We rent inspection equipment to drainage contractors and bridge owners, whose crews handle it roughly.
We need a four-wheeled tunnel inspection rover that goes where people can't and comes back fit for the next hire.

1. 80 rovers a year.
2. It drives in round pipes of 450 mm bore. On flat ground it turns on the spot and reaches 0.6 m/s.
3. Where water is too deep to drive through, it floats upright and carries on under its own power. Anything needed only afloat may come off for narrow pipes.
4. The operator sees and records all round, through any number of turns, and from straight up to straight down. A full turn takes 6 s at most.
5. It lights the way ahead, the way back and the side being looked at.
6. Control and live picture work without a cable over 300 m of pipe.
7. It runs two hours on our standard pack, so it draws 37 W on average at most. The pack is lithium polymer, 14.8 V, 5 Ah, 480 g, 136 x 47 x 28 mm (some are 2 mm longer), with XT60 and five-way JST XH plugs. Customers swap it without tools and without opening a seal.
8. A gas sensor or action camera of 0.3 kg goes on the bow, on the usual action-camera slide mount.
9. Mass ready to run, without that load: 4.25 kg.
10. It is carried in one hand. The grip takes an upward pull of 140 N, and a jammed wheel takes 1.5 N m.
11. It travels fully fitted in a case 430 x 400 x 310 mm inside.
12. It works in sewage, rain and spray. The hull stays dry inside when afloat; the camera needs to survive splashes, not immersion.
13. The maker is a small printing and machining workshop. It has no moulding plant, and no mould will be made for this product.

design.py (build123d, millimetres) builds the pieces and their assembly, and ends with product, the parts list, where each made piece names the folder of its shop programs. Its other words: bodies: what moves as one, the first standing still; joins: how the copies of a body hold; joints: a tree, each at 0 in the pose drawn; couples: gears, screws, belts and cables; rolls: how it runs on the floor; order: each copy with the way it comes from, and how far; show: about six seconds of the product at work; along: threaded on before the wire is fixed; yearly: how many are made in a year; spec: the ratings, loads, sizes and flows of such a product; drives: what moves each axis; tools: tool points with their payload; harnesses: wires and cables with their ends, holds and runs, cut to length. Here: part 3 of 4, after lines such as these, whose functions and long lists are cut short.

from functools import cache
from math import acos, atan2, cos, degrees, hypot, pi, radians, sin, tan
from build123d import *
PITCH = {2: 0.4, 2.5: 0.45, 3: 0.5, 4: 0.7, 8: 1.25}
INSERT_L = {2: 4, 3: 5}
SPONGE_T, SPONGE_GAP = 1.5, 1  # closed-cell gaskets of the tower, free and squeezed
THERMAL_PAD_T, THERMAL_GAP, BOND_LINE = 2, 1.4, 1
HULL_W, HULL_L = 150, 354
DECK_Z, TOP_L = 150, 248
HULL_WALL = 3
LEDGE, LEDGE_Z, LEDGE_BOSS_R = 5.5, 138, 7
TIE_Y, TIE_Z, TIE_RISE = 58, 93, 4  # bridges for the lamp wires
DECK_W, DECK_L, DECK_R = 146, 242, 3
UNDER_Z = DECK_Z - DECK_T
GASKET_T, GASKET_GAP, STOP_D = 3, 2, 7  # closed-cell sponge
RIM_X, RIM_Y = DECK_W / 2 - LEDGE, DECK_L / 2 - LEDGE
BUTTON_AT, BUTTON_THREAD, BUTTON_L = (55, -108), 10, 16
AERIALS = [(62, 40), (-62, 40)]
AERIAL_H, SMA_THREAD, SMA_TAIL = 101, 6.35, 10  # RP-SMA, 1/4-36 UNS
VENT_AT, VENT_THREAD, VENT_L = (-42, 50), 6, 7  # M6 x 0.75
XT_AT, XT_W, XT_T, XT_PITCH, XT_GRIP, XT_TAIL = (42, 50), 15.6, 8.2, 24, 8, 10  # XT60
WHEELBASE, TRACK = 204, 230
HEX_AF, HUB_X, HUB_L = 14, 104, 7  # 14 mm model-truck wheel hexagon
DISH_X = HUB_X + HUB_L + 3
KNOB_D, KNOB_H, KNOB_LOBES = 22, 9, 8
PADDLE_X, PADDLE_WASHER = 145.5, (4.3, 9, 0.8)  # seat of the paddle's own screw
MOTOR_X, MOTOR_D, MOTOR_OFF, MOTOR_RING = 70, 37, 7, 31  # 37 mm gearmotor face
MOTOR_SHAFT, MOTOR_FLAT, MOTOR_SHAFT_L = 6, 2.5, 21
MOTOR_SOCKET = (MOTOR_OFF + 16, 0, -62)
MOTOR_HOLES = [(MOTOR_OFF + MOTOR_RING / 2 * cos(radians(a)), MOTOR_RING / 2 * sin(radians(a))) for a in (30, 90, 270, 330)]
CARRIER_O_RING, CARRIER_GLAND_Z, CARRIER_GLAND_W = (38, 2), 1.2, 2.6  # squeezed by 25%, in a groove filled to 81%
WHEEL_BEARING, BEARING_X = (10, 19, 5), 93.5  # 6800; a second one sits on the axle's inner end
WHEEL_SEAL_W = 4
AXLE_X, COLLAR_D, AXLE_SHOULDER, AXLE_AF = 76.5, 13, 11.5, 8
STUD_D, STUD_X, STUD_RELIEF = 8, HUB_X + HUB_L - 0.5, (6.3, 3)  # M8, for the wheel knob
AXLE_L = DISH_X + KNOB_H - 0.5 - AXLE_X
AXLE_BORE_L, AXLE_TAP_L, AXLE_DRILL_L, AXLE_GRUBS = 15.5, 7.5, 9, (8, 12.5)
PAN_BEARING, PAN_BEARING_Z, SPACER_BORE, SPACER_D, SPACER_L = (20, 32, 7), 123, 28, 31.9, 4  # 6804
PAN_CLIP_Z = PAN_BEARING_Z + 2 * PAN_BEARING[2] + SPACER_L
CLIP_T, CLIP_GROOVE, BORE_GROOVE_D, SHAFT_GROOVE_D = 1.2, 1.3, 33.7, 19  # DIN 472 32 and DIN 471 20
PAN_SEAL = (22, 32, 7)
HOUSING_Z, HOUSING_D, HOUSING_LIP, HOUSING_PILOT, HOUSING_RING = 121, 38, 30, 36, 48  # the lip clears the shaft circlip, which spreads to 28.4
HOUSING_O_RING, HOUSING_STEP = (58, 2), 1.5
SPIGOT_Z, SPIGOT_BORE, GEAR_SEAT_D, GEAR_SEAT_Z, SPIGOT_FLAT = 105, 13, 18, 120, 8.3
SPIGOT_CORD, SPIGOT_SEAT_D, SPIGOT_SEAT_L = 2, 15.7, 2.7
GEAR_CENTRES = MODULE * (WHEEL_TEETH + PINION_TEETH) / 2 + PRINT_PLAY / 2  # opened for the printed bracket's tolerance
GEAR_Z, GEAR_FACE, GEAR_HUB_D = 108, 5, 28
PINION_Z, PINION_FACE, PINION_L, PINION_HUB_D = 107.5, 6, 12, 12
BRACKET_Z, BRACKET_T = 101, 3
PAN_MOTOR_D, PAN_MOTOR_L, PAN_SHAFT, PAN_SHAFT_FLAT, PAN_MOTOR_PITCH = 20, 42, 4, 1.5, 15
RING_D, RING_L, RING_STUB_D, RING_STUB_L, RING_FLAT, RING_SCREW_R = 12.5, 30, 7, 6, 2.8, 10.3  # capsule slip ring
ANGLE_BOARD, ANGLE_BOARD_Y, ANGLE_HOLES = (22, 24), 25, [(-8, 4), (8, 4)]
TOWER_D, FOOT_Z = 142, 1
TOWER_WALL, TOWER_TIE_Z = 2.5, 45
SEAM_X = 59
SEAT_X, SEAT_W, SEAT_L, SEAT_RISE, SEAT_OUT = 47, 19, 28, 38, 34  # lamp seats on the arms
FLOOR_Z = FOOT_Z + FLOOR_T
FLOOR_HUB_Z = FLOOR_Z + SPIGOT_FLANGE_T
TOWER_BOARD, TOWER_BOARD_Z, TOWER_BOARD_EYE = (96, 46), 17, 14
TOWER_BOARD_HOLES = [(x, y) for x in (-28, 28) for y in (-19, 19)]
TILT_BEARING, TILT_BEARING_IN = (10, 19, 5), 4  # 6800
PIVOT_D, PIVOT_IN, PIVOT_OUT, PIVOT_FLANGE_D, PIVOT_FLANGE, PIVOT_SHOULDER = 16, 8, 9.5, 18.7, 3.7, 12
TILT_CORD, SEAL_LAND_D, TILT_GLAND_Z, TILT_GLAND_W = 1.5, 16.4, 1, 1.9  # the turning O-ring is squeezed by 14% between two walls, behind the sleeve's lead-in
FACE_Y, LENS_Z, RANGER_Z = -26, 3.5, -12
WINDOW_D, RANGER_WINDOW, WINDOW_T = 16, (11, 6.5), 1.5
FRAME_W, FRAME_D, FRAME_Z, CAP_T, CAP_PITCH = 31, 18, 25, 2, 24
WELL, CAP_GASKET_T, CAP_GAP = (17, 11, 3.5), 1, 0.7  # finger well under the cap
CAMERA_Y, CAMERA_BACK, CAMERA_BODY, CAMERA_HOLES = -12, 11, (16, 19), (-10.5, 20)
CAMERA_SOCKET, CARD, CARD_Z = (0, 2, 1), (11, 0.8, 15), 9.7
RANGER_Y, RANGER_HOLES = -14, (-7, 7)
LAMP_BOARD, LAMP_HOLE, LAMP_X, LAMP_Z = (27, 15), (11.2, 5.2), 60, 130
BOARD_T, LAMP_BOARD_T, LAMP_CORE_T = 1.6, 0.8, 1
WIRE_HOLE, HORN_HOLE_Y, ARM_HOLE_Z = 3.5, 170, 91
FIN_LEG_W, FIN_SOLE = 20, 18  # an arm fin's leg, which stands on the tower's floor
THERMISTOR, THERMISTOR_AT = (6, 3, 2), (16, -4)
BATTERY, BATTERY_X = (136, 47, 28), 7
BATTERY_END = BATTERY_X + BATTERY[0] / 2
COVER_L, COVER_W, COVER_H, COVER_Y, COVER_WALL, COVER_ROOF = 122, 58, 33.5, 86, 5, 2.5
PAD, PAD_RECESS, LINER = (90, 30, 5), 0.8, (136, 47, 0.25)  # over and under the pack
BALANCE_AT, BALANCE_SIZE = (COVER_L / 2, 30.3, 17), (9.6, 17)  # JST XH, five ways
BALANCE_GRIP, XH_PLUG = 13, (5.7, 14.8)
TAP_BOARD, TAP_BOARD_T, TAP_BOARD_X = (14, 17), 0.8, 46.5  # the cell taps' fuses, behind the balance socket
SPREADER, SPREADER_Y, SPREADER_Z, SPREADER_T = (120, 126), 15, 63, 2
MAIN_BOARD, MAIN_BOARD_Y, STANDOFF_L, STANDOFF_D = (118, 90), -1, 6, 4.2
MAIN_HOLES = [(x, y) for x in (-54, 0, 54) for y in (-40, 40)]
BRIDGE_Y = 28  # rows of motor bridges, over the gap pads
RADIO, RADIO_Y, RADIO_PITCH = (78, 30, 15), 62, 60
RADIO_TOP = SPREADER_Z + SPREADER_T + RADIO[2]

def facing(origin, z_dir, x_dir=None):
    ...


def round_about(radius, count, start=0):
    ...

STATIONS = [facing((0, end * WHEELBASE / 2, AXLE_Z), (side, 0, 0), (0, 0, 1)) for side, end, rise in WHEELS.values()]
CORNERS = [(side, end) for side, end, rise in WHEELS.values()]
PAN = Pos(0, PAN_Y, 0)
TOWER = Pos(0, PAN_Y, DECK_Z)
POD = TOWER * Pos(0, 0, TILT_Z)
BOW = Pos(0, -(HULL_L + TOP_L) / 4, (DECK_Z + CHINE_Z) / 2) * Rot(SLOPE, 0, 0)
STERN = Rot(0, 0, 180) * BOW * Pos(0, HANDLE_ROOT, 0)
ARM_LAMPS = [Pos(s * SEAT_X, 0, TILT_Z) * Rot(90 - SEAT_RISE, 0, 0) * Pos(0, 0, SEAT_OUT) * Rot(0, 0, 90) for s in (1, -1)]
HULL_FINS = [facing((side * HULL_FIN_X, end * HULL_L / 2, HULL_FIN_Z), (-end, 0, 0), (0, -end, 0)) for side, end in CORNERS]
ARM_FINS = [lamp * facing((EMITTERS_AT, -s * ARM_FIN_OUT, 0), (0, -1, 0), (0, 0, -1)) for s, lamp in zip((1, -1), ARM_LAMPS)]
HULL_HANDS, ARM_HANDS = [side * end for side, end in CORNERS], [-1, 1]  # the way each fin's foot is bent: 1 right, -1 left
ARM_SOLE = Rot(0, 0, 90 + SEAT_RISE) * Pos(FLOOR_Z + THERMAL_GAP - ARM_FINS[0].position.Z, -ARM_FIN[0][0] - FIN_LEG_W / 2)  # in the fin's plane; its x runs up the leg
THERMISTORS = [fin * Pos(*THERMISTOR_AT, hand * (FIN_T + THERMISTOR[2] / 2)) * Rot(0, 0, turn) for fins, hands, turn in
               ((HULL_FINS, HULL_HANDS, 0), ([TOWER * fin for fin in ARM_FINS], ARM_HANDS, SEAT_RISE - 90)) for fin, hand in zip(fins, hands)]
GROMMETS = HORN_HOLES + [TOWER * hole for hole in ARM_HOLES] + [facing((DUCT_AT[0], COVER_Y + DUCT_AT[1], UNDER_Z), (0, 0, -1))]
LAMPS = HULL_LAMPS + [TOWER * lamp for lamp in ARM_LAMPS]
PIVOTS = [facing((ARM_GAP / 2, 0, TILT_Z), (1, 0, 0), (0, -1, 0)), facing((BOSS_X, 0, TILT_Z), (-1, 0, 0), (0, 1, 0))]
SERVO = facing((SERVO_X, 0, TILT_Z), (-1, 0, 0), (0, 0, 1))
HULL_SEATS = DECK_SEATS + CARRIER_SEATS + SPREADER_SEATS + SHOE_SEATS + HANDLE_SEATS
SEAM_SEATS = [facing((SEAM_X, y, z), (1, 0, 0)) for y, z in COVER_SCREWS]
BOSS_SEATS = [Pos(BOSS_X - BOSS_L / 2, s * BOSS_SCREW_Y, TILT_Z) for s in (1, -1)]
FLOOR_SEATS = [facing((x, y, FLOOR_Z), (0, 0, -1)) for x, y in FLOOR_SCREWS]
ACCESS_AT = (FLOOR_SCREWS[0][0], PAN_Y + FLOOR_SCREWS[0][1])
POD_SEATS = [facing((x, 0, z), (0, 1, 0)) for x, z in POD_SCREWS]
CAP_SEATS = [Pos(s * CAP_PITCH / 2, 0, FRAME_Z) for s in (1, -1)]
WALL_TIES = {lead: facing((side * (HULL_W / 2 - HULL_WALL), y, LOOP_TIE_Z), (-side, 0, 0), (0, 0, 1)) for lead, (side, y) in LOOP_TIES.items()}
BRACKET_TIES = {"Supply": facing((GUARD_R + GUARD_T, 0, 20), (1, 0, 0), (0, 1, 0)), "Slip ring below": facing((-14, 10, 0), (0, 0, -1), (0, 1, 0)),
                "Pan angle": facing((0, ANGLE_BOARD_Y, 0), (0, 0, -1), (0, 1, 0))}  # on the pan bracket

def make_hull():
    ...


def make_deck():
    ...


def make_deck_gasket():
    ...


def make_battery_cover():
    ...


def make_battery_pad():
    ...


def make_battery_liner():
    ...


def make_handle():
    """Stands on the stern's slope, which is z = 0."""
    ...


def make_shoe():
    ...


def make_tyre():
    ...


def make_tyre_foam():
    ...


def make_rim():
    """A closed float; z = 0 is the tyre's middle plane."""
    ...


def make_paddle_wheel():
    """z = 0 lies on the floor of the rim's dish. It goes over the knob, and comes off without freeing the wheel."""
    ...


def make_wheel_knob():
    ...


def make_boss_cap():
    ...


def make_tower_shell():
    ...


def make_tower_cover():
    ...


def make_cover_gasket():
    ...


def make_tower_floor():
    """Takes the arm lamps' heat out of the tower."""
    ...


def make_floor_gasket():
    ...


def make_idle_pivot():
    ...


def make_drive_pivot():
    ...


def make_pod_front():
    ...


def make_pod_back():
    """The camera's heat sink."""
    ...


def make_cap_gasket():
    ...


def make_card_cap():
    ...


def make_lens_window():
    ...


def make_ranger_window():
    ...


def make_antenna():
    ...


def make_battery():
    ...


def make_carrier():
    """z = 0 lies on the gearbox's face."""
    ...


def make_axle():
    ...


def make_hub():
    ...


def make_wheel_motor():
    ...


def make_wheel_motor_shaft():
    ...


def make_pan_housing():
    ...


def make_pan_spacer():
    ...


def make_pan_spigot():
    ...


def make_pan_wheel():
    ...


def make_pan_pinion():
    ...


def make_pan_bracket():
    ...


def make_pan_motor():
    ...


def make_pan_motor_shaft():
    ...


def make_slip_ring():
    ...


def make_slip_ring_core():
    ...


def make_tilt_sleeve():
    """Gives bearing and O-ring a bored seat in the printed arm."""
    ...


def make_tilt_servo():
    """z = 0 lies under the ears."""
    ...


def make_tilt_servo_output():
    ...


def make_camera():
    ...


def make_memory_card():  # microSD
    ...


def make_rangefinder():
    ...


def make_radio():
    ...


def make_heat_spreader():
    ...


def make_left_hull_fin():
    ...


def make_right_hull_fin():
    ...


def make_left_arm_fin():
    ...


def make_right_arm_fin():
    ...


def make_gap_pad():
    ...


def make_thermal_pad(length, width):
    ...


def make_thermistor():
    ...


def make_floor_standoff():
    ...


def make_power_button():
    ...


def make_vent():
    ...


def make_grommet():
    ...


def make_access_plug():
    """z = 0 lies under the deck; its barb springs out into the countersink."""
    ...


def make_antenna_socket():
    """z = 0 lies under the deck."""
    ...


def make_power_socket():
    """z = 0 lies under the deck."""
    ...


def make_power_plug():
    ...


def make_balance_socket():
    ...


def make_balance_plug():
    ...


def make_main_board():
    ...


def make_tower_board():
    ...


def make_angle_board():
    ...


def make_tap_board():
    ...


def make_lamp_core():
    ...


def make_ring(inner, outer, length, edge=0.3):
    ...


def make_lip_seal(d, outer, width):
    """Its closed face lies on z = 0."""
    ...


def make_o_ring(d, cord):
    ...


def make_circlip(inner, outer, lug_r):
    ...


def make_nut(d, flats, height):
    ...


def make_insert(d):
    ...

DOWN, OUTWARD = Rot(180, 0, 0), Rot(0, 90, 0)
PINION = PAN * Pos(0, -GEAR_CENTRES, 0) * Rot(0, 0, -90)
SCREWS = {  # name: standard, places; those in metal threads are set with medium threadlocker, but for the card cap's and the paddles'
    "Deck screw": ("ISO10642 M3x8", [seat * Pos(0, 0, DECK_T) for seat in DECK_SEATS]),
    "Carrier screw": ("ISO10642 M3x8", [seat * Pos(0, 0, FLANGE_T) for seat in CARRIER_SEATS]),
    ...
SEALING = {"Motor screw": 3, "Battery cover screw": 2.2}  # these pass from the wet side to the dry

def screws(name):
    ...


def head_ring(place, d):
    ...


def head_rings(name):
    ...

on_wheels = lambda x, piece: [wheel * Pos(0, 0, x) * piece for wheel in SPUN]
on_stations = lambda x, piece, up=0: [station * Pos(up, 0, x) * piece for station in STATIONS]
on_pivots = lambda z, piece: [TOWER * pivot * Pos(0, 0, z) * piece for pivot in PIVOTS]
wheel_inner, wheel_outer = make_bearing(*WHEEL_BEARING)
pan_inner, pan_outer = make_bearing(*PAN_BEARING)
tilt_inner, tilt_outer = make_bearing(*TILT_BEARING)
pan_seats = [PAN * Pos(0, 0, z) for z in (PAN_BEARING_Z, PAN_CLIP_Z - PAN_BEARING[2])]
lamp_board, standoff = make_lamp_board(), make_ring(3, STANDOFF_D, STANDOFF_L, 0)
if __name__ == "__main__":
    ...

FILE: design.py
    bay = Pos(0, COVER_Y, DECK_Z)
    assembly = Compound(children=[
        make_hull(),  # Hull-1
        *[seat * make_insert(3) for seat in HULL_SEATS],  # Hull insert
        BOW * make_shoe(),  # Shoe-1
        STERN * make_handle(),  # Handle-1
        *[lamp * make_lamp_core() for lamp in LAMPS],  # Lamp core
        *[lamp * Pos(0, 0, LAMP_CORE_T) * lamp_board for lamp in LAMPS],  # Lamp board
        *[place * make_thermistor() for place in THERMISTORS],  # Thermistor
        *[hole * make_grommet() for hole in GROMMETS],  # Grommet
        *[place * make_left_hull_fin() for place, hand in zip(HULL_FINS, HULL_HANDS) if hand < 0],  # Left hull fin
        *[place * make_right_hull_fin() for place, hand in zip(HULL_FINS, HULL_HANDS) if hand > 0],  # Right hull fin
        TOWER * ARM_FINS[0] * make_left_arm_fin(),  # Left arm fin-1
        TOWER * ARM_FINS[1] * make_right_arm_fin(),  # Right arm fin-1
        Pos(0, SPREADER_Y, SPREADER_Z) * make_heat_spreader(),  # Heat spreader-1
        *[Pos(x, MAIN_BOARD_Y + y, SPREADER_Z) * standoff for x, y in MAIN_HOLES],  # Standoff
        *[Pos(0, MAIN_BOARD_Y + s * BRIDGE_Y, SPREADER_Z + SPREADER_T) * make_gap_pad() for s in (1, -1)],  # Gap pad
        Pos(0, MAIN_BOARD_Y, SPREADER_Z + STANDOFF_L) * make_main_board(),  # Main board-1
        Pos(0, RADIO_Y, SPREADER_Z + SPREADER_T) * make_radio(),  # Radio-1
        *on_stations(MOTOR_X, make_wheel_motor()),  # Wheel motor
        *on_stations(MOTOR_X, make_carrier()),  # Carrier
        *on_stations(MOTOR_X + CARRIER_GLAND_Z + CARRIER_GLAND_W / 2, make_o_ring(*CARRIER_O_RING), MOTOR_OFF),  # Carrier O-ring
        *[ring for x in (BEARING_X, AXLE_X) for ring in on_stations(x, wheel_outer)],  # Wheel bearing outer
        *on_stations(BEARING_X + WHEEL_BEARING[2] + 0.5, make_lip_seal(*WHEEL_BEARING[:2], WHEEL_SEAL_W)),  # Wheel seal
        *on_wheels(MOTOR_X, make_wheel_motor_shaft()),  # Wheel motor shaft
        *on_wheels(AXLE_X, make_axle()),  # Axle
        *[ring for x in (BEARING_X, AXLE_X) for ring in on_wheels(x, wheel_inner)],  # Wheel bearing inner
        *on_wheels(HUB_X, Rot(0, 0, -90) * make_hub()),  # Hub
        *on_wheels(TRACK / 2, make_rim()),  # Rim
        *on_wheels(TRACK / 2, make_tyre()),  # Tyre
        *on_wheels(TRACK / 2, make_tyre_foam()),  # Tyre foam
        *on_wheels(DISH_X, make_paddle_wheel()),  # Paddle wheel
        *on_wheels(DISH_X, make_wheel_knob()),  # Wheel knob
        *on_wheels(PADDLE_X, make_ring(*PADDLE_WASHER, 0)),  # Paddle washer
        Pos(0, 0, UNDER_Z - GASKET_T) * make_deck_gasket(),  # Deck gasket-1
        Pos(0, 0, UNDER_Z) * make_deck(),  # Deck-1
        Pos(*ACCESS_AT, UNDER_Z) * make_access_plug(),  # Access plug-1
        Pos(*BUTTON_AT, DECK_Z) * make_power_button(),  # Power button-1
        head_ring(Pos(*BUTTON_AT, DECK_Z), BUTTON_THREAD),  # Button O-ring-1
        Pos(*BUTTON_AT, UNDER_Z - 2.5) * make_nut(BUTTON_THREAD, 12, 2.5),  # Button nut-1
        Pos(*VENT_AT, DECK_Z) * make_vent(),  # Vent-1
        head_ring(Pos(*VENT_AT, DECK_Z), VENT_THREAD),  # Vent O-ring-1
        Pos(*VENT_AT, UNDER_Z - 2.5) * make_nut(VENT_THREAD, 10, 2.5),  # Vent nut-1
        *[Pos(x, y, UNDER_Z) * make_antenna_socket() for x, y in AERIALS],  # Antenna socket
        *[head_ring(Pos(x, y, UNDER_Z) * DOWN, SMA_THREAD) for x, y in AERIALS],  # Antenna O-ring
        *[Pos(x, y, DECK_Z) * make_nut(SMA_THREAD, 8, 2) for x, y in AERIALS],  # Antenna nut
        *[Pos(x, y, DECK_Z + 2) * make_antenna() for x, y in AERIALS],  # Antenna
        Pos(*XT_AT, UNDER_Z) * make_power_socket(),  # Power socket-1
        Pos(*XT_AT, DECK_Z) * make_power_plug(),  # Power plug-1
        bay * make_battery_cover(),  # Battery cover-1
        bay * Pos(BATTERY_X, 0, COVER_H - COVER_ROOF + PAD_RECESS - PAD[2]) * make_battery_pad(),  # Battery pad-1
        bay * Pos((DECK_W - LINER[0]) / 2, 0, 0) * make_battery_liner(),  # Battery liner-1
        bay * Pos(BATTERY_X, 0, LINER[2]) * make_battery(),  # Battery-1
        bay * Pos(BALANCE_AT) * make_balance_socket(),  # Balance socket-1
        bay * facing((TAP_BOARD_X, BALANCE_AT[1] - BALANCE_SIZE[0] / 2, BALANCE_AT[2]), (0, 1, 0), (1, 0, 0)) * make_tap_board(),  # Tap board-1
        bay * Pos(BALANCE_AT) * Pos(3, 0, 0) * make_balance_plug(),  # Balance plug-1
        PAN * Pos(0, 0, HOUSING_Z) * make_pan_housing(),  # Pan housing-1
        PAN * Pos(0, 0, UNDER_Z - HOUSING_STEP / 2) * make_o_ring(*HOUSING_O_RING),  # Housing O-ring-1
        *[seat * pan_outer for seat in pan_seats],  # Pan bearing outer
        *[seat * pan_inner for seat in pan_seats],  # Pan bearing inner
        PAN * Pos(0, 0, PAN_BEARING_Z + PAN_BEARING[2]) * make_pan_spacer(),  # Pan spacer-1
        PAN * Pos(0, 0, PAN_CLIP_Z) * make_circlip(27.5, BORE_GROOVE_D, 13),  # Bore circlip-1
        PAN * Pos(0, 0, PAN_BEARING_Z - CLIP_T) * make_circlip(SHAFT_GROOVE_D, 23.4, 11.1),  # Shaft circlip-1
        PAN * Pos(0, 0, DECK_Z - PAN_SEAL[2]) * make_lip_seal(*PAN_SEAL),  # Pan seal-1
        PAN * Pos(0, 0, SPIGOT_Z) * make_pan_spigot(),  # Pan spigot-1
        TOWER * Pos(0, 0, FLOOR_HUB_Z - SPIGOT_SEAT_L + SPIGOT_CORD / 2) * make_o_ring(RING_D, SPIGOT_CORD),  # Spigot O-ring-1
        PAN * Pos(0, 0, GEAR_Z) * make_pan_wheel(),  # Pan wheel-1
        PAN * Pos(0, 0, SPIGOT_Z) * make_ring(GEAR_SEAT_D + 0.1, 24, GEAR_Z - SPIGOT_Z),  # Angle magnet-1
        PAN * Pos(0, 0, BRACKET_Z) * make_pan_bracket(),  # Pan bracket-1
        PAN * Pos(0, ANGLE_BOARD_Y, BRACKET_Z + BRACKET_T) * make_angle_board(),  # Angle board-1
        PAN * Pos(0, -GEAR_CENTRES, BRACKET_Z) * make_pan_motor(),  # Pan motor-1
        PINION * Pos(0, 0, BRACKET_Z) * make_pan_motor_shaft(),  # Pan motor shaft-1
        PINION * Pos(0, 0, PINION_Z) * make_pan_pinion(),  # Pan pinion-1
        TOWER * Pos(0, 0, FLOOR_HUB_Z) * make_slip_ring(),  # Slip ring-1
        TOWER * Pos(0, 0, FLOOR_HUB_Z - RING_L - RING_STUB_L) * make_slip_ring_core(),  # Slip ring core-1
        TOWER * Pos(0, 0, FOOT_Z) * make_tower_floor(),  # Tower floor-1
        TOWER * Pos(0, 0, FLOOR_Z) * make_floor_gasket(),  # Floor gasket-1
        *[TOWER * Pos(x, y, TOWER_BOARD_Z) * make_floor_standoff() for x, y in TOWER_BOARD_HOLES],  # Floor standoff
        *[TOWER * fin * ARM_SOLE * Pos(-THERMAL_GAP, 0, hand * (FIN_SOLE - 7)) * OUTWARD * make_thermal_pad(14, FIN_LEG_W) for fin, hand in zip(ARM_FINS, ARM_HANDS)],  # Fin pad
        TOWER * Pos(0, 0, TOWER_BOARD_Z) * make_tower_board(),  # Tower board-1
        TOWER * make_tower_shell(),  # Tower shell-1
        TOWER * PIVOTS[1] * make_boss_cap(),  # Boss cap-1
        TOWER * make_tower_cover(),  # Tower cover-1
        TOWER * Plane.YZ.offset(SEAM_X + SPONGE_GAP - SPONGE_T).location * make_cover_gasket(),  # Cover gasket-1
        *[TOWER * seat * make_insert(3) for seat in FLOOR_SEATS],  # Floor insert

        *[TOWER * seat * make_insert(2) for seat in SEAM_SEATS + BOSS_SEATS],  # Tower insert
        TOWER * SERVO * make_tilt_servo(),  # Tilt servo-1
        TOWER * PIVOTS[0] * Pos(0, 0, PIVOT_OUT + 0.5) * DOWN * make_tilt_servo_output(),  # Tilt servo output-1
        *on_pivots(0, make_tilt_sleeve()),  # Tilt sleeve
        *on_pivots(TILT_BEARING_IN, tilt_outer),  # Tilt bearing outer
        *on_pivots(TILT_BEARING_IN, tilt_inner),  # Tilt bearing inner
        *on_pivots(TILT_GLAND_Z + TILT_GLAND_W / 2, make_o_ring(SEAL_LAND_D, TILT_CORD)),  # Tilt O-ring
        TOWER * PIVOTS[0] * make_drive_pivot(),  # Drive pivot-1
        TOWER * PIVOTS[1] * make_idle_pivot(),  # Idle pivot-1
        POD * make_pod_front(),  # Pod front-1
        POD * make_pod_back(),  # Pod back-1
        *[POD * seat * make_insert(2) for seat in POD_SEATS + CAP_SEATS],  # Pod insert
        POD * Pos(0, 0, FRAME_Z) * make_cap_gasket(),  # Cap gasket-1
        POD * Pos(0, 0, FRAME_Z + CAP_GAP) * make_card_cap(),  # Card cap-1
        POD * facing((CAMERA_SOCKET[0] + CAMERA_BODY[0] / 2, CAMERA_BACK, LENS_Z), (0, 1, 0), (1, 0, 0)) * make_thermal_pad(*CAMERA_BODY),  # Camera pad-1
        POD * make_camera(),  # Camera-1
        POD * Pos(0, 0, CARD_Z) * make_memory_card(),  # Memory card-1
        POD * Pos(0, RANGER_Y, RANGER_Z) * make_rangefinder(),  # Rangefinder-1
        POD * Pos(0, FACE_Y + WINDOW_T + 0.5, LENS_Z) * Rot(90, 0, 0) * make_lens_window(),  # Lens window-1
        POD * Pos(0, FACE_Y + WINDOW_T + 0.5, RANGER_Z) * Rot(90, 0, 0) * make_ranger_window(),  # Ranger window-1
        *screws("Deck screw"),  # Deck screw
        *screws("Carrier screw"),  # Carrier screw
        *screws("Motor screw"),  # Motor screw
        *head_rings("Motor screw"),  # Motor screw O-ring
        *screws("Axle set screw"),  # Axle set screw
        *screws("Hub set screw"),  # Hub set screw
        *screws("Paddle screw"),  # Paddle screw
        *screws("Spreader screw"),  # Spreader screw
        *screws("Radio screw"),  # Radio screw
        *screws("Main board screw"),  # Main board screw
        *screws("Shoe screw"),  # Shoe screw
        *screws("Handle screw"),  # Handle screw
        *screws("Lamp screw"),  # Lamp screw
        *screws("Housing screw"),  # Housing screw
        *screws("Socket screw"),  # Socket screw
        *screws("Battery cover screw"),  # Battery cover screw
        *head_rings("Battery cover screw"),  # Battery cover screw O-ring
        *screws("Pan wheel set screw"),  # Pan wheel set screw
        *screws("Pinion set screw"),  # Pinion set screw
        *screws("Pan motor screw"),  # Pan motor screw
        *screws("Bracket screw"),  # Bracket screw
        *screws("Angle board screw"),  # Angle board screw
        *screws("Spigot screw"),  # Spigot screw
        *screws("Slip ring screw"),  # Slip ring screw
        *screws("Tower board screw"),  # Tower board screw
        *screws("Floor screw"),  # Floor screw
        *screws("Tower cover screw"),  # Tower cover screw
        *screws("Boss screw"),  # Boss screw
        *screws("Servo screw"),  # Servo screw
        *screws("Pod screw"),  # Pod screw
        *screws("Cross screw"),  # Cross screw
        *screws("Cap screw"),  # Cap screw
        *screws("Camera screw"),  # Camera screw
    ])


# Assembly steps

UP, BELOW, PORT, STARBOARD, AHEAD, ASTERN = [0, 0, 1], [0, 0, -1], [1, 0, 0], [-1, 0, 0], [0, -1, 0], [0, 1, 0]


def copies(name, count=0, first=1):
    return [f"{name}-{first + k}" for k in range(count or len(SCREWS[name][1]))]


def axis_of(place):
    return [round(v, 5) for v in place.z_axis.direction]


def put(names, way=None, travel=30):
    return {"put": [names] if isinstance(names, str) else names, **({"from": way, "travel": travel} if way else {})}


def drive_in(name, count=0, first=1, travel=25):
    return put(copies(name, count, first), axis_of(SCREWS[name][1][first - 1]), travel)


def seal_in(name, count=0, first=1):
    """Sealing screws, each with its captive O-ring."""
    return [put([copy, f"{name} O-ring-{n}"], axis_of(SCREWS[name][1][first - 1]), 25) for n, copy in enumerate(copies(name, count, first), first)]


def group(name, *steps):
    return {"group": name, "steps": list(steps)}


def insert_steps(name, seats):
    ways = {}
    for copy, seat in zip(copies(name, len(seats)), seats):
        ways.setdefault(tuple(axis_of(seat)), []).append(copy)
    return [put(names, list(way), 12) for way, names in ways.items()]


def drive_steps(n, side):
    out = [side, 0, 0]
    return [group(f"carrier {n}", put(f"Carrier-{n}"), put([f"Wheel bearing outer-{n}", f"Wheel bearing inner-{n}"], out), put(f"Wheel seal-{n}", out)),
            group(f"axle {n}", put(f"Axle-{n}"), put([f"Wheel bearing outer-{n + 4}", f"Wheel bearing inner-{n + 4}"], [-side, 0, 0])),
            group(f"drive {n}", put([f"Wheel motor-{n}", f"Wheel motor shaft-{n}"]), put(f"@axle {n}", out), drive_in("Axle set screw", 2, 2 * n - 1),
                  put(f"@carrier {n}", out, 60), *seal_in("Motor screw", 4, 4 * n - 3),  # the two bearings centre the motor before its screws are tight, so its bush bears no load
                  put(f"Hub-{n}", out), drive_in("Hub set screw", 1, n), put(f"Carrier O-ring-{n}", [-side, 0, 0], 80)),
            put(f"@drive {n}", out, 85), drive_in("Carrier screw", 4, 4 * n - 3)]


def lamp_steps(n):
    out = axis_of(LAMPS[n - 1])
    return [put(f"Grommet-{n}", axis_of(GROMMETS[n - 1]), 10), group(f"lamp {n}", put(f"Lamp core-{n}"), put(f"Lamp board-{n}", out)), put(f"@lamp {n}", out), drive_in("Lamp screw", 1, n)]


def fin_group(n, side):
    return group(f"fin {n}", put(FINS[n - 1]), put(f"Thermistor-{n}", [-side, 0, 0], 20))


def wheel_steps(n, side):
    out = [side, 0, 0]
    return [group(f"wheel {n}", put(f"Rim-{n}"), put([f"Tyre-{n}", f"Tyre foam-{n}"], out, 70)), put(f"@wheel {n}", out, 45), put(f"Wheel knob-{n}", out, 45),
            put(f"Paddle wheel-{n}", out, 45), put(f"Paddle washer-{n}", out, 40), drive_in("Paddle screw", 1, n, 65)]


FINS = ["Left hull fin-1", "Right hull fin-1", "Right hull fin-2", "Left hull fin-2", "Left arm fin-1", "Right arm fin-1"]  # lamp by lamp
TOWER_STEPS = [
    group("pod front", put("Pod front-1"), *insert_steps("Pod insert", POD_SEATS + CAP_SEATS), put(["Lens window-1", "Ranger window-1"], AHEAD), put("Rangefinder-1", ASTERN, 40),
          drive_in("Camera screw", 2, 3), put("Camera-1", ASTERN, 40), drive_in("Camera screw", 2), put("Camera pad-1", ASTERN), put("Cap gasket-1", UP)),
    group("drive pivot", put("Drive pivot-1"), put("Tilt O-ring-1", STARBOARD)),
    group("idle pivot", put("Idle pivot-1"), put("Tilt O-ring-2", PORT)),
    group("tower floor", put("Tower floor-1"), put(copies("Floor standoff", 4), BELOW), put("Pan spigot-1", UP, 70), drive_in("Spigot screw"), put("Spigot O-ring-1", UP),
          put(["Slip ring-1", "Slip ring core-1"], UP, 45), drive_in("Slip ring screw"), put(["Floor gasket-1", *copies("Fin pad", 2)], UP), put("Tower board-1", UP), drive_in("Tower board screw")),
    group("tower cover", put("Tower cover-1"), put("Cover gasket-1", STARBOARD)), fin_group(5, 1), fin_group(6, -1),
    group("tower", put("Tower shell-1"), *insert_steps("Floor insert", FLOOR_SEATS), *insert_steps("Tower insert", SEAM_SEATS + BOSS_SEATS), put("Boss cap-1", UP, 40), drive_in("Boss screw", travel=40),
          *[{"put": [f"@fin {n}"], "path": [[-5 * v for v in axis_of(ARM_LAMPS[0])], [0, 0, -120]]} for n in (5, 6)], put("Tilt sleeve-1", STARBOARD, 15), put("Tilt sleeve-2", PORT, 15),
          put(["Tilt bearing outer-1", "Tilt bearing inner-1"], STARBOARD, 15), put(["Tilt bearing outer-2", "Tilt bearing inner-2"], PORT, 15),
          put("@drive pivot", STARBOARD, 15), put("@idle pivot", PORT, 15), {"put": ["@pod front"], "path": [[0, -8, 0], [0, -40, 40]]}, drive_in("Cross screw", 1),
          {"put": ["Pod back-1"], "path": [[0, 9.8, 0], [0, 35, 35]]}, drive_in("Pod screw"), drive_in("Cross screw", 1, 2), put(["Tilt servo-1", "Tilt servo output-1"], PORT), drive_in("Servo screw"),
          *lamp_steps(5), *lamp_steps(6), put("@tower floor", BELOW, 45), drive_in("Floor screw"),
          put("@tower cover", PORT), drive_in("Tower cover screw")),
]
DECK_STEPS = [
    group("balance socket", put("Tap board-1"), put("Balance socket-1", PORT)),
    group("battery cover", put("Battery cover-1"), put("Battery pad-1", BELOW, 35), put("@balance socket", PORT)),
    group("pan housing", put("Pan housing-1"), put(["Pan bearing outer-1", "Pan bearing inner-1"], UP, 35), put("Pan spacer-1", UP), put(["Pan bearing outer-2", "Pan bearing inner-2"], UP),
          put("Bore circlip-1", UP), put("Pan seal-1", UP), put("Housing O-ring-1", UP)),
    group("pan drive", put("Pan bracket-1"), put(["Pan motor-1", "Pan motor shaft-1"], BELOW), drive_in("Pan motor screw", travel=50), put("Pan pinion-1", UP, 45), drive_in("Pinion set screw"),
          put("Angle board-1", ASTERN), drive_in("Angle board screw", travel=15)),
    group("deck", put("Deck-1"), put("@pan housing", BELOW), drive_in("Housing screw"), put(["Power button-1", "Button O-ring-1"], UP), put("Button nut-1", BELOW),
          *[put([f"Antenna socket-{n}", f"Antenna O-ring-{n}"], BELOW) for n in (1, 2)], put(copies("Antenna nut", 2), UP),
          put("Power socket-1", BELOW), drive_in("Socket screw"), put(["Vent-1", "Vent O-ring-1"], UP), put("Vent nut-1", BELOW),
          put("Access plug-1", BELOW), put("Grommet-7", BELOW), put("Battery liner-1", UP), put("@battery cover", UP), *seal_in("Battery cover screw"),
          put("@tower", UP, 60), put("Shaft circlip-1", BELOW), put("Pan wheel-1", BELOW), drive_in("Pan wheel set screw"), put("Angle magnet-1", BELOW),
          put("@pan drive", BELOW, 45), drive_in("Bracket screw", travel=45)),
]


# Sockets, from pin 1

ETHERNET = ["ETH_TXP", "ETH_TXN", "ETH_RXP", "ETH_RXN"]
VIDEO_NETS = [*ETHERNET, None]  # the empty fifth way keeps this plug out of the rangefinder's socket
RING_NETS = ["TOWER", "TOWER", "GND", "GND", "PWM_TOWER", "TILT", "RANGE_TX", "RANGE_RX"]
RADIO_NETS = ["+5V", "GND", "RADIO_TX", "RADIO_RX"]
CAMERA_NETS = ["+5V", "GND", *ETHERNET]
RANGER_NETS = ["+5V", "GND", "RANGE_TX", "RANGE_RX"]
SERVO_NETS = ["GND", "+5V", "TILT"]
ANGLE_NETS = ["+3V3", "GND", "ANGLE_SCL", "ANGLE_SDA"]
BUTTON_NETS = ["ON", "GND", "READY", "GND"]
BALANCE_NETS = ["CELL0", "CELL1", "CELL2", "CELL3", "CELL4"]


def lamp_nets(n):
    """The lamp, then the thermistor on its fin."""
    return [f"LAMP{n}-", f"LAMP{n}+", f"LAMP{n}+", f"HOT{n}"]


def motor_nets(n):
    return [f"M{n}+", f"M{n}-", "GND", "+3V3", f"E{n}A", f"E{n}B"]


# Wiring
# Rail   Source                                               Volts  Amps
# PACK   battery, XT60 on the deck (the isolator), main J1    14.8   6.3, 14 at peak
# VBAT   15 A fuse; switched by deck button and pack guard    14.8   4.1 for the drives and hull lamps
# KEEP   the same fuse; switched by the deck button alone     14.8   2.2
# LOGIC  KEEP by a 1 A fuse                                   14.8   0.4 for controller and radio
# TOWER  KEEP by a 3 A fuse, main J14, slip ring, tower J1    14.8   1.8
# +5V    a step-down converter each on main and tower board   5      0.9 in the hull, 0.9 in the tower
# +3V3   regulator on the main board                          3.3    0.1
# Wheel motors and encoders: a DRV8871 each and the controller's timers, main J4 to J7, harnesses Wheel motor 1 to 4
# Pan motor: a DRV8871, main J12, harness Pan motor; its angle: main J13, harness Pan angle
# Tilt servo, camera and rangefinder: tower J4 to J6, harnesses Servo and Pod; their signals cross the slip ring
# Lamps: a current source each, which the thermistor on the lamp's fin turns down; main J8 to J11 and tower J2 and J3, harnesses Lamp 1 to 6
# Radio: main J15, harness Radio; cell voltages: harness Balance lead, a 0.25 A fuse each on the tap board, harness Cell taps, main J3
# Video: two twisted pairs of 100 ohms from the camera by harness Pod, tower J5 and J7 and the slip ring straight to the radio's own socket
# Deck button: main J2, harness Button; it cuts VBAT and KEEP. The pack guard cuts only VBAT, and the controller retries.
# The bridges hold the 12 V motors to 12 V by their duty, and brake them while VBAT is on.
# The deck's leads are plugged and tied with the deck 100 above the hull, where the pan motor clears the rim. Their service loops
# hang between ties, outside the wall of the pan bracket that shuts the gears in.
# The table is for full light and rated torque at once. Cruising takes 33 W (lamps 18, radio and pod 6.3, wheels 6, losses 3), two hours on nine tenths of the pack.

RING_COLOURS = "red red black black brown yellow violet blue"
PAIRS = [("orange", ETHERNET[:2]), ("green", ETHERNET[2:])]


def spot(place, x=0, y=0, z=0):
    return [round(v, 2) for v in (place * Pos(x, y, z)).position]


def socket(board, ref, **more):
    return {"board": board, "ref": f"J{ref}", "keyed": f"label J{ref}", **more}


def outlet(copy, by, at, out, **more):
    return {"on": copy, "by": by, "at": list(at), "out": out, **more}


def grommet(n):
    return {"by": f"Grommet-{n}", "at": spot(GROMMETS[n - 1], z=-1), "along": axis_of(GROMMETS[n - 1])}


def taped(x, y, along):
    return {"by": "tape", "on": "Deck-1", "at": [x, y, UNDER_Z - 1.4], "along": along}


def tied(copy, bridge, **more):
    return {"tie": copy, "at": spot(bridge, z=TIE_RISE + 1.5), "along": axis_of(bridge * OUTWARD), **more}


def on_wall(lead):
    return tied("Hull-1", WALL_TIES[lead])


def on_bracket(lead, **more):
    return tied("Pan bracket-1", PAN * Pos(0, 0, BRACKET_Z) * BRACKET_TIES[lead], **more)


def twisted_pairs(start, start_pin, end, end_pin):
    """The two Ethernet pairs, on four pins in a row from those given."""
    return [{"kind": "1x2xAWG30 PTFE twisted pair, 100 ohm, torsion cable", "d": 1.1, "from": start, "to": end,
             "cores": [[net, str(start_pin + 2 * n + k), str(end_pin + 2 * n + k), shade, 0.02] for k, (net, shade) in enumerate(zip(nets, ("white", colour)))]}
            for n, (colour, nets) in enumerate(PAIRS)]


def wires(nets, size, colours, amps, start="a", end="b"):
    """Pin for pin; amps are those of the first wires, and the rest carry signals."""
    return [[net, f"{start}.{k}", f"{end}.{k}", f"{size} {colour}", load] for k, (net, colour, load) in enumerate(zip(nets, colours.split(), amps + [0.02] * len(nets)), 1)]


def harness(name, after, start, end, way, cores, cover=None, **holds):
    via = ["a", *way, "b"]
    return {"name": name, "after": after, "ends": {"a": start, "b": end}, "holds": holds, "runs": [{"via": via, "cover": cover} if cover else via],
            "wires" if isinstance(cores[0], list) else "cables": cores}


def ring_harness(name, after, copy, z, out, power, video, runs, **holds):
    """The slip ring's own leads on one side; its two pairs part from the other wires for a plug of their own."""
    pins = {str(k): spot(TOWER, x, y, z) for k, (x, y) in enumerate(round_about(1.7, len(RING_NETS + ETHERNET)), 1)}
    return {"name": name, "after": after, "ends": {"ring": outlet(copy, "lead", spot(TOWER, z=z), out, pins=pins), "power": power, "video": video}, "holds": holds, "runs": runs,
            "wires": wires(RING_NETS, "AWG28 PTFE", RING_COLOURS, 4 * [0.9], "power", "ring"), "cables": twisted_pairs("video", 1, "ring", len(RING_NETS) + 1)}


def lamp_harness(n, plug, way, branch, **holds):
    """To the lamp, with a branch to its fin's thermistor; silicone and PTFE bear the fin's heat."""
    minus, plus, feed, hot = lamp_nets(n)
    bead = THERMISTORS[n - 1]
    return {"name": f"Lamp {n}", "after": f"Lamp screw-{n}", "holds": {"seal": grommet(n), **holds}, "runs": [["a", *way, "b"], [*branch, "bead"]],
            "ends": {"a": plug, "b": socket(f"Lamp board-{n}", 1, fitted_in_place=True),
                     "bead": outlet(f"Thermistor-{n}", "lead", spot(bead, THERMISTOR[0] / 2), axis_of(bead * OUTWARD), row=axis_of(bead * Rot(90, 0, 0)), pitch=1)},
            "wires": [[f"{minus}>LAMP-", "a.1", "b.2", "AWG26 silicone black", 0.8], [f"{plus}>LAMP+", "a.2", "b.1", "AWG26 silicone grey", 0.8],
                      [feed, "a.3", "bead.1", "AWG28 PTFE white", 0.001], [hot, "a.4", "bead.2", "AWG28 PTFE yellow", 0.001]]}


def corner_harnesses(n, side, end):
    """The motor's and the lamp's at one corner of the hull."""
    return [harness(f"Wheel motor {n}", f"@drive {n}", socket(MAIN, 3 + n), outlet(f"Wheel motor-{n}", "JST PH 6", spot(STATIONS[n - 1] * Pos(0, 0, MOTOR_X), *MOTOR_SOCKET), UP, row=ASTERN, keyed=f"label M{n}"),
                    [105, [side * 31, end * 52, 91], [side * 25, end * 74, 100], [side * 13, end * 93, 109]], wires(motor_nets(n), "AWG24 silicone", "red black green blue yellow white", [1.2, 1.2])),
            lamp_harness(n, socket(MAIN, 7 + n), [45, [side * 56, end * 36, 93], "tie", 85, [side * 57, end * 76, 106], [side * 54, end * 96, 127], "tape",
                                                  60, [side * 56, end * 140, 133], [side * 57, end * 162, 131], "seal", 22, [side * 38, end * 176, LAMP_Z]],
                         ["tape", 44, [side * 61, end * 138, 130]],
                         tie={"tie": "Hull-1", "at": [side * (HULL_W / 2 - HULL_WALL - TIE_RISE - 1.5), end * TIE_Y, TIE_Z], "along": ASTERN},
                         tape={"by": "tape", "on": "Hull-1", "at": [side * 54, end * (RIM_Y + 3), LEDGE_Z - 1.5], "along": ASTERN})]


MAIN, TOP_BOARD = "Main board-1", "Tower board-1"
HARNESSES = [
    *[one for n, (side, end) in enumerate(CORNERS, 1) for one in corner_harnesses(n, side, end)],
    harness("Radio", "Main board screw-1", socket(MAIN, 15), outlet("Radio-1", "JST GH 4", (-8, RADIO_Y - 10, RADIO_TOP), UP, row=STARBOARD, keyed="label UART"),
            [45, [-8, 40, 96]], wires(RADIO_NETS, "AWG28 PTFE", "red black violet blue", [0.8, 0.8]), "twisted"),
    *[harness(f"Antenna {n}", f"Antenna nut-{n}", outlet("Radio-1", "U.FL", (side * 18, RADIO_Y - 3, RADIO_TOP), UP, exit=[side, 0, 0]),
              outlet(f"Antenna socket-{n}", "lead", (*AERIALS[n - 1], UNDER_Z - SMA_TAIL), BELOW),
              [15, "dab", 86, [side * 48, 54, 84], [side * 58, 22, 100], "wall", 135, [side * 58, 10, 132], [side * 40, 22, 132], [side * 32, 46, 126], [side * 40, 66, 116], [side * 58, 52, 116]],
              [{"kind": "coax", "d": 1.13, "from": "a", "to": "b"}],
              dab={"by": "glue", "on": "Radio-1", "at": [side * 34.4, RADIO_Y - 3, RADIO_TOP + 1], "along": PORT}, wall=on_wall(f"Antenna {n}")) for n, side in ((1, 1), (2, -1))],
    harness("Supply", "Socket screw-1", socket(MAIN, 1), outlet("Power socket-1", "solder", (*XT_AT, UNDER_Z - XT_TAIL), BELOW, row=STARBOARD, pitch=7.2),
            [34, "wall", 135, [60, -12, 133], [56, -45, 128], [48, -74, 121], [33, -62, 120], "guard", 100, [33, 0, 117], [39, 35, 111]],
            wires(["GND", "PACK"], "AWG16 silicone", "black red", [6.3, 6.3]), "braid", wall=on_wall("Supply"), guard=on_bracket("Supply", after="Bracket screw-1")),
    harness("Button", "Button nut-1", socket(MAIN, 2), outlet("Power button-1", "lead", (*BUTTON_AT, DECK_Z - BUTTON_L), BELOW, row=PORT, pitch=1.5),
            [68, [34, -17, 95], [58, -20, 102], "wall", 148, [58, -22, 128], [50, -6, 122], [46, 14, 130], [45, 0, 141], [49, -42, 141], "tape", 58, [52, -92, 131], [54, -103, 123]],
            wires(BUTTON_NETS, "AWG26 silicone", "yellow black green black", []), "twisted", wall=on_wall("Button"), tape=taped(50, -72, ASTERN)),
    # Soldered to the loose tap board, and drawn through the cover's duct as the board goes in, before it is potted; the housing goes on last
    harness("Cell taps", "Tap board-1", socket(MAIN, 3, fitted_in_place=True), {"board": "Tap board-1", "ref": "J2", "out": STARBOARD},
            [66, [-36, 17, 95], [-58, 19, 106], "wall", 148, [-57, 19, 128], [-38, 4, 124], [-8, 6, 130], [-6, 32, 138], [-27, 48, 143], "tape", 102, [-24, 88, 140], [10, 108, 133], [30, 112, 134],
             "seal", 26, spot(GROMMETS[6], z=-16)],
            wires(BALANCE_NETS, "AWG28 PTFE", "black white yellow blue red", []), wall=on_wall("Cell taps"), tape={**taped(-30, 62, ASTERN), "after": "Battery cover screw-1"}, seal={**grommet(7), "after": "@battery cover"}),
    harness("Pan motor", "Bracket screw-1", socket(MAIN, 12), outlet("Pan motor-1", "lead", spot(PAN, -PAN_MOTOR_D / 2, -GEAR_CENTRES, BRACKET_Z - PAN_MOTOR_L + 3), STARBOARD, row=ASTERN, pitch=1.5),
            [125, [-16, -44, 90], [-38, -44, 98], [-50, -58, 94], [-40, -72, 92], [-20, -64, 92], "can", 28, [-18, -62, 67]], wires(["M5+", "M5-"], "AWG26 silicone", "red black", [0.3, 0.3]), "twisted",
            can={"tie": "Pan motor-1", "at": spot(PAN, -PAN_MOTOR_D / 2 - 1.5, -GEAR_CENTRES, BRACKET_Z - 20), "along": UP}),
    harness("Pan angle", "Bracket screw-1", socket(MAIN, 13), socket("Angle board-1", 1), [135, [17, -46, 91], [26, -68, 94], [42, -60, 97], [32, -34, 94], [10, -22, 92], "floor", 50, [0, 20, 100]],
            wires(ANGLE_NETS, "AWG28 PTFE", "red black white yellow", []), "twisted", floor=on_bracket("Pan angle")),
    ring_harness("Slip ring below", "Bracket screw-1", "Slip ring core-1", FLOOR_HUB_Z - RING_L - RING_STUB_L, BELOW, socket(MAIN, 14, fitted_in_place=True),
                 outlet("Radio-1", "JST GH 5", (8, RADIO_Y - 10, RADIO_TOP), UP, row=STARBOARD, fitted_in_place=True),  # its fifth way is empty, and tells it from the radio's other plug
                 [["ring", 62, spot(PAN, z=BRACKET_Z), [-3, -39, 88], [-13, -39, 91], "floor"],
                  {"via": ["floor", 140, [-20, 10, 100], [-22, 42, 112], [-4, 50, 118], [4, 32, 108], "power"], "cover": "twisted"},
                  ["floor", 148, [-22, 15, 92], [-20, 55, 97], [-8, 80, 104], [8, 68, 106], "video"]], floor=on_bracket("Slip ring below")),
    ring_harness("Slip ring above", "Tower board screw-1", "Slip ring-1", FLOOR_HUB_Z + 2, UP, socket(TOP_BOARD, 1, fitted_in_place=True), socket(TOP_BOARD, 7, fitted_in_place=True),
                 [["ring", 14, "fork"], {"via": ["fork", 48, spot(TOWER, 13, 0, 42), "power"], "cover": "twisted"}, ["fork", 48, spot(TOWER, -13, 5, 40), "video"]],
                 fork={"at": spot(TOWER, z=24), "along": UP, "body": "tower"}),
    harness("Servo", "Servo screw-1", socket(TOP_BOARD, 4), outlet("Tilt servo-1", "lead", spot(TOWER * SERVO, 6.1, 0, -11), UP, row=PORT, pitch=1.1),
            [135, spot(TOWER, 48, 14, 35), spot(TOWER, 58, 8, 30), spot(TOWER, 62, -2, 42), spot(TOWER, 61, 12, 64), spot(TOWER, 62, 17, 92), spot(TOWER, 63, 9, 104)], wires(SERVO_NETS, "AWG26 silicone", "brown red orange", [0.4, 0.4]), "bonded"),
    *[lamp_harness(n, socket(TOP_BOARD, n - 3), [70, spot(TOWER, side * 34, -3, 38), spot(TOWER, side * 35, 15, 48), "fork", 38, spot(TOWER, side * 44, -20, 80), "seal", 18, spot(TOWER, side * SEAT_X, -42, ARM_HOLE_Z + 3)],
                   ["fork", 34], fork={"at": spot(TOWER, side * 41, -10, 64), "along": [0, -0.8, 0.6], "body": "tower"}) for n, side in ((5, 1), (6, -1))],
    {"name": "Pod", "after": "Cross screw-1",
     "ends": {"camera": outlet("Camera-1", "JST GH 6", spot(POD, *CAMERA_SOCKET), STARBOARD, row=ASTERN), "ranger": outlet("Rangefinder-1", "lead", spot(POD, 0, RANGER_Y + 1, RANGER_Z), ASTERN, row=PORT, pitch=1),
              "video": socket(TOP_BOARD, 5, fitted_in_place=True), "range": socket(TOP_BOARD, 6, fitted_in_place=True)},
     "holds": {"fork": {"at": spot(POD, -12.4, 1, 0.5), "along": PORT, "body": "pod"},
               "tie": {"tie": "Tower shell-1", "at": spot(TOWER, TOWER_WALL - TOWER_D / 2 + TIE_RISE + 1.5, 0, TOWER_TIE_Z), "along": UP}},
     "runs": [["camera", 9, "fork"], ["ranger", 26, spot(POD, -3, -4, -9), spot(POD, -7, -1, -2), "fork"],
              {"via": ["fork", 87, spot(POD, -42), spot(POD, -58, 0, -6), "tie"], "cover": "twisted"},
              ["tie", 80, spot(TOWER, -61, 3, 16), spot(TOWER, -54, 6, 26), spot(TOWER, -48, 4, 37), "video"], ["tie", 80, spot(TOWER, -60, 10, 22), spot(TOWER, -55, 21, 34), spot(TOWER, -47, 16, 40), "range"]],
     "wires": wires(CAMERA_NETS[:2], "AWG30 PTFE", "red black", [0.4, 0.4], "video", "camera") + wires(RANGER_NETS, "AWG30 PTFE", "red black violet blue", [0.06, 0.06], "range", "ranger"),
     "cables": twisted_pairs("video", 3, "camera", 3)},
    harness("Battery lead", "Power plug-1", outlet("Battery-1", "lead", (BATTERY_END, COVER_Y - 16, DECK_Z + 15), PORT, row=ASTERN, pitch=5),
            outlet("Power socket-1", "XT60", (*XT_AT, DECK_Z + XT_GRIP), UP, row=STARBOARD, drawn="Power plug-1"),
            [125, [88, 67, 180], [78, 58, 199], [56, 52, 197], [43, 50, 176]], wires(["GND", "PACK"], "AWG14 silicone", "black red", [6.3, 6.3])),
    harness("Balance lead", "Balance plug-1", outlet("Battery-1", "lead", (BATTERY_END, COVER_Y + 8, DECK_Z + 12), PORT, row=UP, pitch=1.5),
            outlet("Balance socket-1", "JST XH 5", (BALANCE_AT[0] + 3 + BALANCE_GRIP, COVER_Y + BALANCE_AT[1], DECK_Z + BALANCE_AT[2]), PORT, row=UP, drawn="Balance plug-1"),
            [60, [98, 105, 163]], wires(BALANCE_NETS, "AWG24 silicone", "black black black black red", [])),
]


# Pieces

def made(name, material, finish, **more):
    return {name: {"folder": name.lower().replace(" ", "_"), "material": material, "finish": finish, **more}}


def bought(name, sold_as, material, finish, grams, **more):
    return {name: {"bought": sold_as, "material": material, "finish": finish, "grams": grams, **more}}


def thread(d, start, end, male=False, pitch=None):
    return {"male": male, "d": d, "pitch": pitch or PITCH[d], "from": list(start), "to": list(end)}


ALUMINIUM, SHEET, PURE_SHEET = "aluminium 6061-T6", "aluminium 5052-H32", "aluminium 1050-H14"
BLACK, GREY, DYED = "#1d1e20 paint", "#45464d paint", "#45464d plastic"
WHEEL_MOTOR = "gear motor 37 mm, 90:1, 12 V, 100 rpm, 0.7 N m at 1.2 A, 1.5 N m peak, encoder"
PAN_MOTOR = "gear motor 20 mm, 12 V, 33 rpm, 0.2 N m at 0.25 A, 0.37 N m peak"
TILT_SERVO = "hobby servo micro 20 g, digital, coreless, metal gears, 180 deg, 5 V, 0.5 N m, silicone lead"
SLIP_RING = "capsule slip ring 12.5 mm with flange, 12 ways of 2 A, for 100BASE-TX"
TYRE = "model-truck tyre 2.8 inch, 140 x 70, with closed-cell foam insert"
BUTTON = "sealed latching push button M10, IP67, lit green, with leads, 24 V 0.5 A"
VENT, BULKHEAD = "membrane vent plug M6 x 0.75, IP68", "sealed RP-SMA bulkhead socket with U.FL pigtail"
MOTOR_SCREW, COVER_SCREW = "sealing screw M3x10, pan head, with captive O-ring", "thread-forming sealing screw 2.2x9.5, pan head, with captive O-ring"
LAMP_HOSTS = list(zip(FINS, 4 * ["Hull-1"] + 2 * ["Tower shell-1"]))
TURNING = ["Wheel motor shaft", "Axle", "Wheel bearing inner", "Hub", "Hub set screw", "Rim", "Tyre", "Tyre foam", "Wheel knob", "Paddle wheel", "Paddle washer", "Paddle screw"]

product = {
    "name": "Four-wheeled tunnel inspection rover",
    "yearly": 80,
    "pieces": {
        **made("Hull", "PA12", BLACK),  # sintered and sealed with paint, as it is too long for the resin printer
        **made("Deck", SHEET, BLACK),
        **made("Deck gasket", "foam", "black foam"),
        **made("Handle", "PA12", "#f0702c paint"),
        **made("Battery cover", "PA12", DYED),
        **made("Battery pad", "foam", "black foam"),  # soft microcellular urethane, 20 kPa at a quarter's squeeze, with a PET skin toward the pack
        **made("Floor gasket", "foam", "black foam"),
        **made("Cover gasket", "foam", "black foam"),
        **made("Cap gasket", "foam", "black foam"),
        **made("Lamp core", PURE_SHEET, "aluminium"),
        **made("Battery liner", "PET", "black plastic"),
        **made("Heat spreader", SHEET, "aluminium"),
        **made("Left hull fin", PURE_SHEET, "black anodised aluminium"),
        **made("Right hull fin", PURE_SHEET, "black anodised aluminium"),
        **made("Left arm fin", PURE_SHEET, "black anodised aluminium"),
        **made("Right arm fin", PURE_SHEET, "black anodised aluminium"),
        **made("Carrier", ALUMINIUM, "black anodised aluminium"),
        **made("Axle", "stainless steel 316", "stainless steel",
               threads=[thread(STUD_D, (0, 0, AXLE_L), (0, 0, STUD_X + STUD_RELIEF[1] - AXLE_X), True), thread(4, (0, 0, AXLE_L), (0, 0, AXLE_L - AXLE_TAP_L)),
                        *[thread(3, (COLLAR_D / 2, 0, z), (MOTOR_FLAT, 0, z)) for z in AXLE_GRUBS]]),
        **made("Hub", ALUMINIUM, "black anodised aluminium", threads=[thread(3, (0, HEX_AF / 2, HUB_L / 2), (0, AXLE_AF / 2, HUB_L / 2))]),
        **made("Rim", "PA12", "#2e3035 plastic"),
        **made("Paddle wheel", "PA12", "#3c4048 plastic"),
        **made("Pan housing", ALUMINIUM, "black anodised aluminium"),
        **made("Pan spacer", ALUMINIUM, "aluminium"),
        **made("Pan spigot", ALUMINIUM, "grey anodised aluminium"),
        **made("Pan wheel", ALUMINIUM, "aluminium"),
        **made("Pan pinion", "brass C360", "brass"),
        **made("Pan bracket", "PA12", DYED),
        **made("Tower floor", SHEET, "black anodised aluminium"),
        **made("Tower shell", "PA12", GREY),  # tower and pod are sealed with paint, like the hull
        **made("Tower cover", "PA12", GREY),
        **made("Boss cap", "PA12", GREY),
        **made("Tilt sleeve", ALUMINIUM, "black anodised aluminium"),
        **made("Drive pivot", ALUMINIUM, "grey anodised aluminium"),
        **made("Idle pivot", ALUMINIUM, "grey anodised aluminium"),
        **made("Pod front", "PA12", "#35363c paint"),
        **made("Pod back", ALUMINIUM, "#35363c paint"),
        **made("Card cap", "PA12", "#35363c paint"),
        **made("Lens window", "acrylic", "clear"),
        **made("Ranger window", "acrylic", "clear"),
        **made("Main board", "FR4", "green plastic"),
        **made("Tower board", "FR4", "green plastic"),
        **made("Angle board", "FR4", "green plastic"),
        **made("Tap board", "FR4", "green plastic"),
        **made("Lamp board", "FR4", "black plastic"),  # under a clear coat against the wet
        **bought("Tyre", TYRE, "rubber", "black rubber", 135),
        **bought("Tyre foam", TYRE, "foam", "grey foam", 14),
        **bought("Wheel knob", "lobed knob nut 22, M8 stainless through bush with locking ring", "stainless steel", "black plastic", 5,  # its head is nylon
                 threads=[thread(STUD_D, (0, 0, 0), (0, 0, KNOB_H))]),
        **bought("Wheel motor", WHEEL_MOTOR, "steel", "zinc steel", 180, threads=[thread(3, (u, v, 0), (u, v, -5)) for u, v in MOTOR_HOLES]),
        **bought("Wheel motor shaft", WHEEL_MOTOR, "steel", "steel", 6),
        **bought("Wheel seal", "rotary shaft seal 10 x 19 x 4, NBR, stainless spring", "rubber NBR", "black rubber", 1.6),
        **bought("Pan seal", "rotary shaft seal 22 x 32 x 7, NBR, stainless spring", "rubber NBR", "black rubber", 5),
        **bought("Pan motor", PAN_MOTOR, "steel", "zinc steel", 44, threads=[thread(2.5, (s * PAN_MOTOR_PITCH / 2, 0, 0), (s * PAN_MOTOR_PITCH / 2, 0, -4)) for s in (1, -1)]),
        **bought("Pan motor shaft", PAN_MOTOR, "steel", "steel", 2),
        **bought("Bore circlip", "bore circlip DIN 472 32 x 1.2", "spring steel", "blackened steel", 2.6, flexible=True),
        **bought("Shaft circlip", "shaft circlip DIN 471 20 x 1.2", "spring steel", "blackened steel", 1.3, flexible=True),
        **bought("Angle magnet", "ring magnet 24 x 18 x 3, magnetised across", "neodymium", "nickel", 4.4),
        **bought("Slip ring", SLIP_RING, "plastic", "black plastic", 9),
        **bought("Slip ring core", SLIP_RING, "plastic", "black plastic", 3),
        **bought("Tilt servo", TILT_SERVO, "pa6, glass-filled", "black plastic", 19),
        **bought("Tilt servo output", TILT_SERVO, "brass", "brass", 1),
        **bought("Camera", "4K camera module, 1/2.3 inch, 12 MP, 2.1 mm lens, push-push microSD socket, Ethernet, 5 V 2 W", "plastic", "black plastic", 20),
        **bought("Memory card", "microSD card 64 GB", "plastic", "black plastic", 0.3),
        **bought("Rangefinder", "laser rangefinder module, 0.1 to 13 m, UART, 5 V 0.3 W", "plastic", "black plastic", 1.5),
        **bought("Radio", "2.4 GHz video and control radio module, Ethernet and UART, 5 V 4 W", "aluminium", "black anodised aluminium", 68,
                 threads=[thread(3, (s * RADIO_PITCH / 2, 0, 0), (s * RADIO_PITCH / 2, 0, 5)) for s in (1, -1)]),
        **bought("Gap pad", "thermal gap pad 76 x 10 x 4.5", "silicone", "grey rubber", 8),
        **bought("Fin pad", "soft thermal gap pad 20 x 14 x 2", "silicone", "grey rubber", 1.5),
        **bought("Camera pad", "soft thermal gap pad 19 x 16 x 2", "silicone", "grey rubber", 1.6),
        **bought("Thermistor", "NTC thermistor 100k, B 3950, with leads", "plastic", "black plastic", 0.1),
        **bought("Floor standoff", "self-clinching standoff M3 x 16, blind", "steel", "zinc steel", 1.4, threads=[thread(3, (0, 0, 0), (0, 0, -6.5))]),
        **bought("Shoe", "action-camera flat slide mount", "PC", "black plastic", 6),
        **bought("Power button", BUTTON, "plastic", "#8fe0b0 plastic", 4, threads=[thread(BUTTON_THREAD, (0, 0, 0), (0, 0, -10), True, 0.75)]),
        **bought("Button nut", "panel nut M10 x 0.75", "brass", "nickel", 1, threads=[thread(BUTTON_THREAD, (0, 0, 0), (0, 0, 2.5), False, 0.75)]),
        **bought("Vent", VENT, "PA6", "black plastic", 1, threads=[thread(VENT_THREAD, (0, 0, 0), (0, 0, -VENT_L), True, 0.75)]),
        **bought("Vent nut", "panel nut M6 x 0.75", "brass", "nickel", 1, threads=[thread(VENT_THREAD, (0, 0, 0), (0, 0, 2.5), False, 0.75)]),
        **bought("Button O-ring", BUTTON, "rubber NBR", "black rubber", 0.03),
        **bought("Vent O-ring", VENT, "rubber NBR", "black rubber", 0.02),
        **bought("Antenna O-ring", BULKHEAD, "rubber NBR", "black rubber", 0.02),
        **bought("Grommet", "sealing grommet for a 3.5 hole, silicone gel", "silicone", "black rubber", 0.1),
        **bought("Access plug", "barbed sealing plug for an 8 hole", "silicone", "black rubber", 0.4),
        **bought("Antenna socket", BULKHEAD, "brass", "gold", 4, threads=[thread(SMA_THREAD, (0, 0, 1), (0, 0, 11), True, 0.706)]),
        **bought("Antenna nut", "SMA panel nut 1/4-36", "brass", "gold", 0.4, threads=[thread(SMA_THREAD, (0, 0, 0), (0, 0, 2), False, 0.706)]),
        **bought("Antenna", "rod antenna 2.4 GHz, RP-SMA", "plastic", "black plastic", 9, threads=[thread(SMA_THREAD, (0, 0, 0), (0, 0, 7), False, 0.706)]),
        **bought("Power socket", "XT60 panel socket, potted, 30 A", "PA6", "#e8b020 plastic", 7, threads=[thread(2.5, (s * XT_PITCH / 2, 0, 0), (s * XT_PITCH / 2, 0, -5)) for s in (1, -1)]),
        **bought("Power plug", "XT60 plug, 30 A", "PA6", "#e8b020 plastic", 4),
        **bought("Balance socket", "JST XH 5 side-entry board socket, shrouded", "PA6", "white plastic", 2),
        **bought("Balance plug", "JST XH 5 plug with grip guard", "PA6", "white plastic", 2),
        **bought("Battery", "lithium polymer battery pack 4S, 14.8 V, 5000 mAh, 74 Wh", "lithium polymer", "#c9d2dc plastic", 480),
        "Carrier O-ring": {"bought": "ORING 38x2"},
        "Housing O-ring": {"bought": "ORING 58x2"},
        "Spigot O-ring": {"bought": "ORING 12.5x2"},
        **bought("Tilt O-ring", "O-ring 16 x 1.5, NBR 50 Shore A, greased", "rubber NBR", "black rubber", 0.1),  # both drag 0.04 N m together, and 0.11 dry
        **{f"{joint} bearing {ring}": {"bought": f"BEARING {size}"} for joint, size in (("Wheel", 6800), ("Pan", 6804), ("Tilt", 6800)) for ring in ("inner", "outer")},  # stainless, with rubber seals
        **{f"{piece} insert": {"bought": f"INSERT M{d}x{INSERT_L[d]}"} for piece, d in (("Hull", 3), ("Floor", 3), ("Tower", 2), ("Pod", 2))},
        "Standoff": {"bought": f"STANDOFF M3x{STANDOFF_L}"},
        "Paddle washer": {"bought": "ISO7089 M4", "material": "stainless steel 316", "finish": "stainless steel"},
        **{name: {"bought": standard, "material": "stainless steel 316", "finish": "stainless steel"} for name, (standard, places) in SCREWS.items() if name not in SEALING},
        **bought("Motor screw", MOTOR_SCREW, "stainless steel 316", "stainless steel", 0.9, threads=[thread(3, (0, 0, 0), (0, 0, -10), True)]),
        **bought("Motor screw O-ring", MOTOR_SCREW, "rubber NBR", "black rubber", 0.01),
        **bought("Battery cover screw", COVER_SCREW, "stainless steel 316", "stainless steel", 0.4, threads=[thread(2.2, (0, 0, 0), (0, 0, -9.5), True, -1)]),
        **bought("Battery cover screw O-ring", COVER_SCREW, "rubber NBR", "black rubber", 0.01),
    },
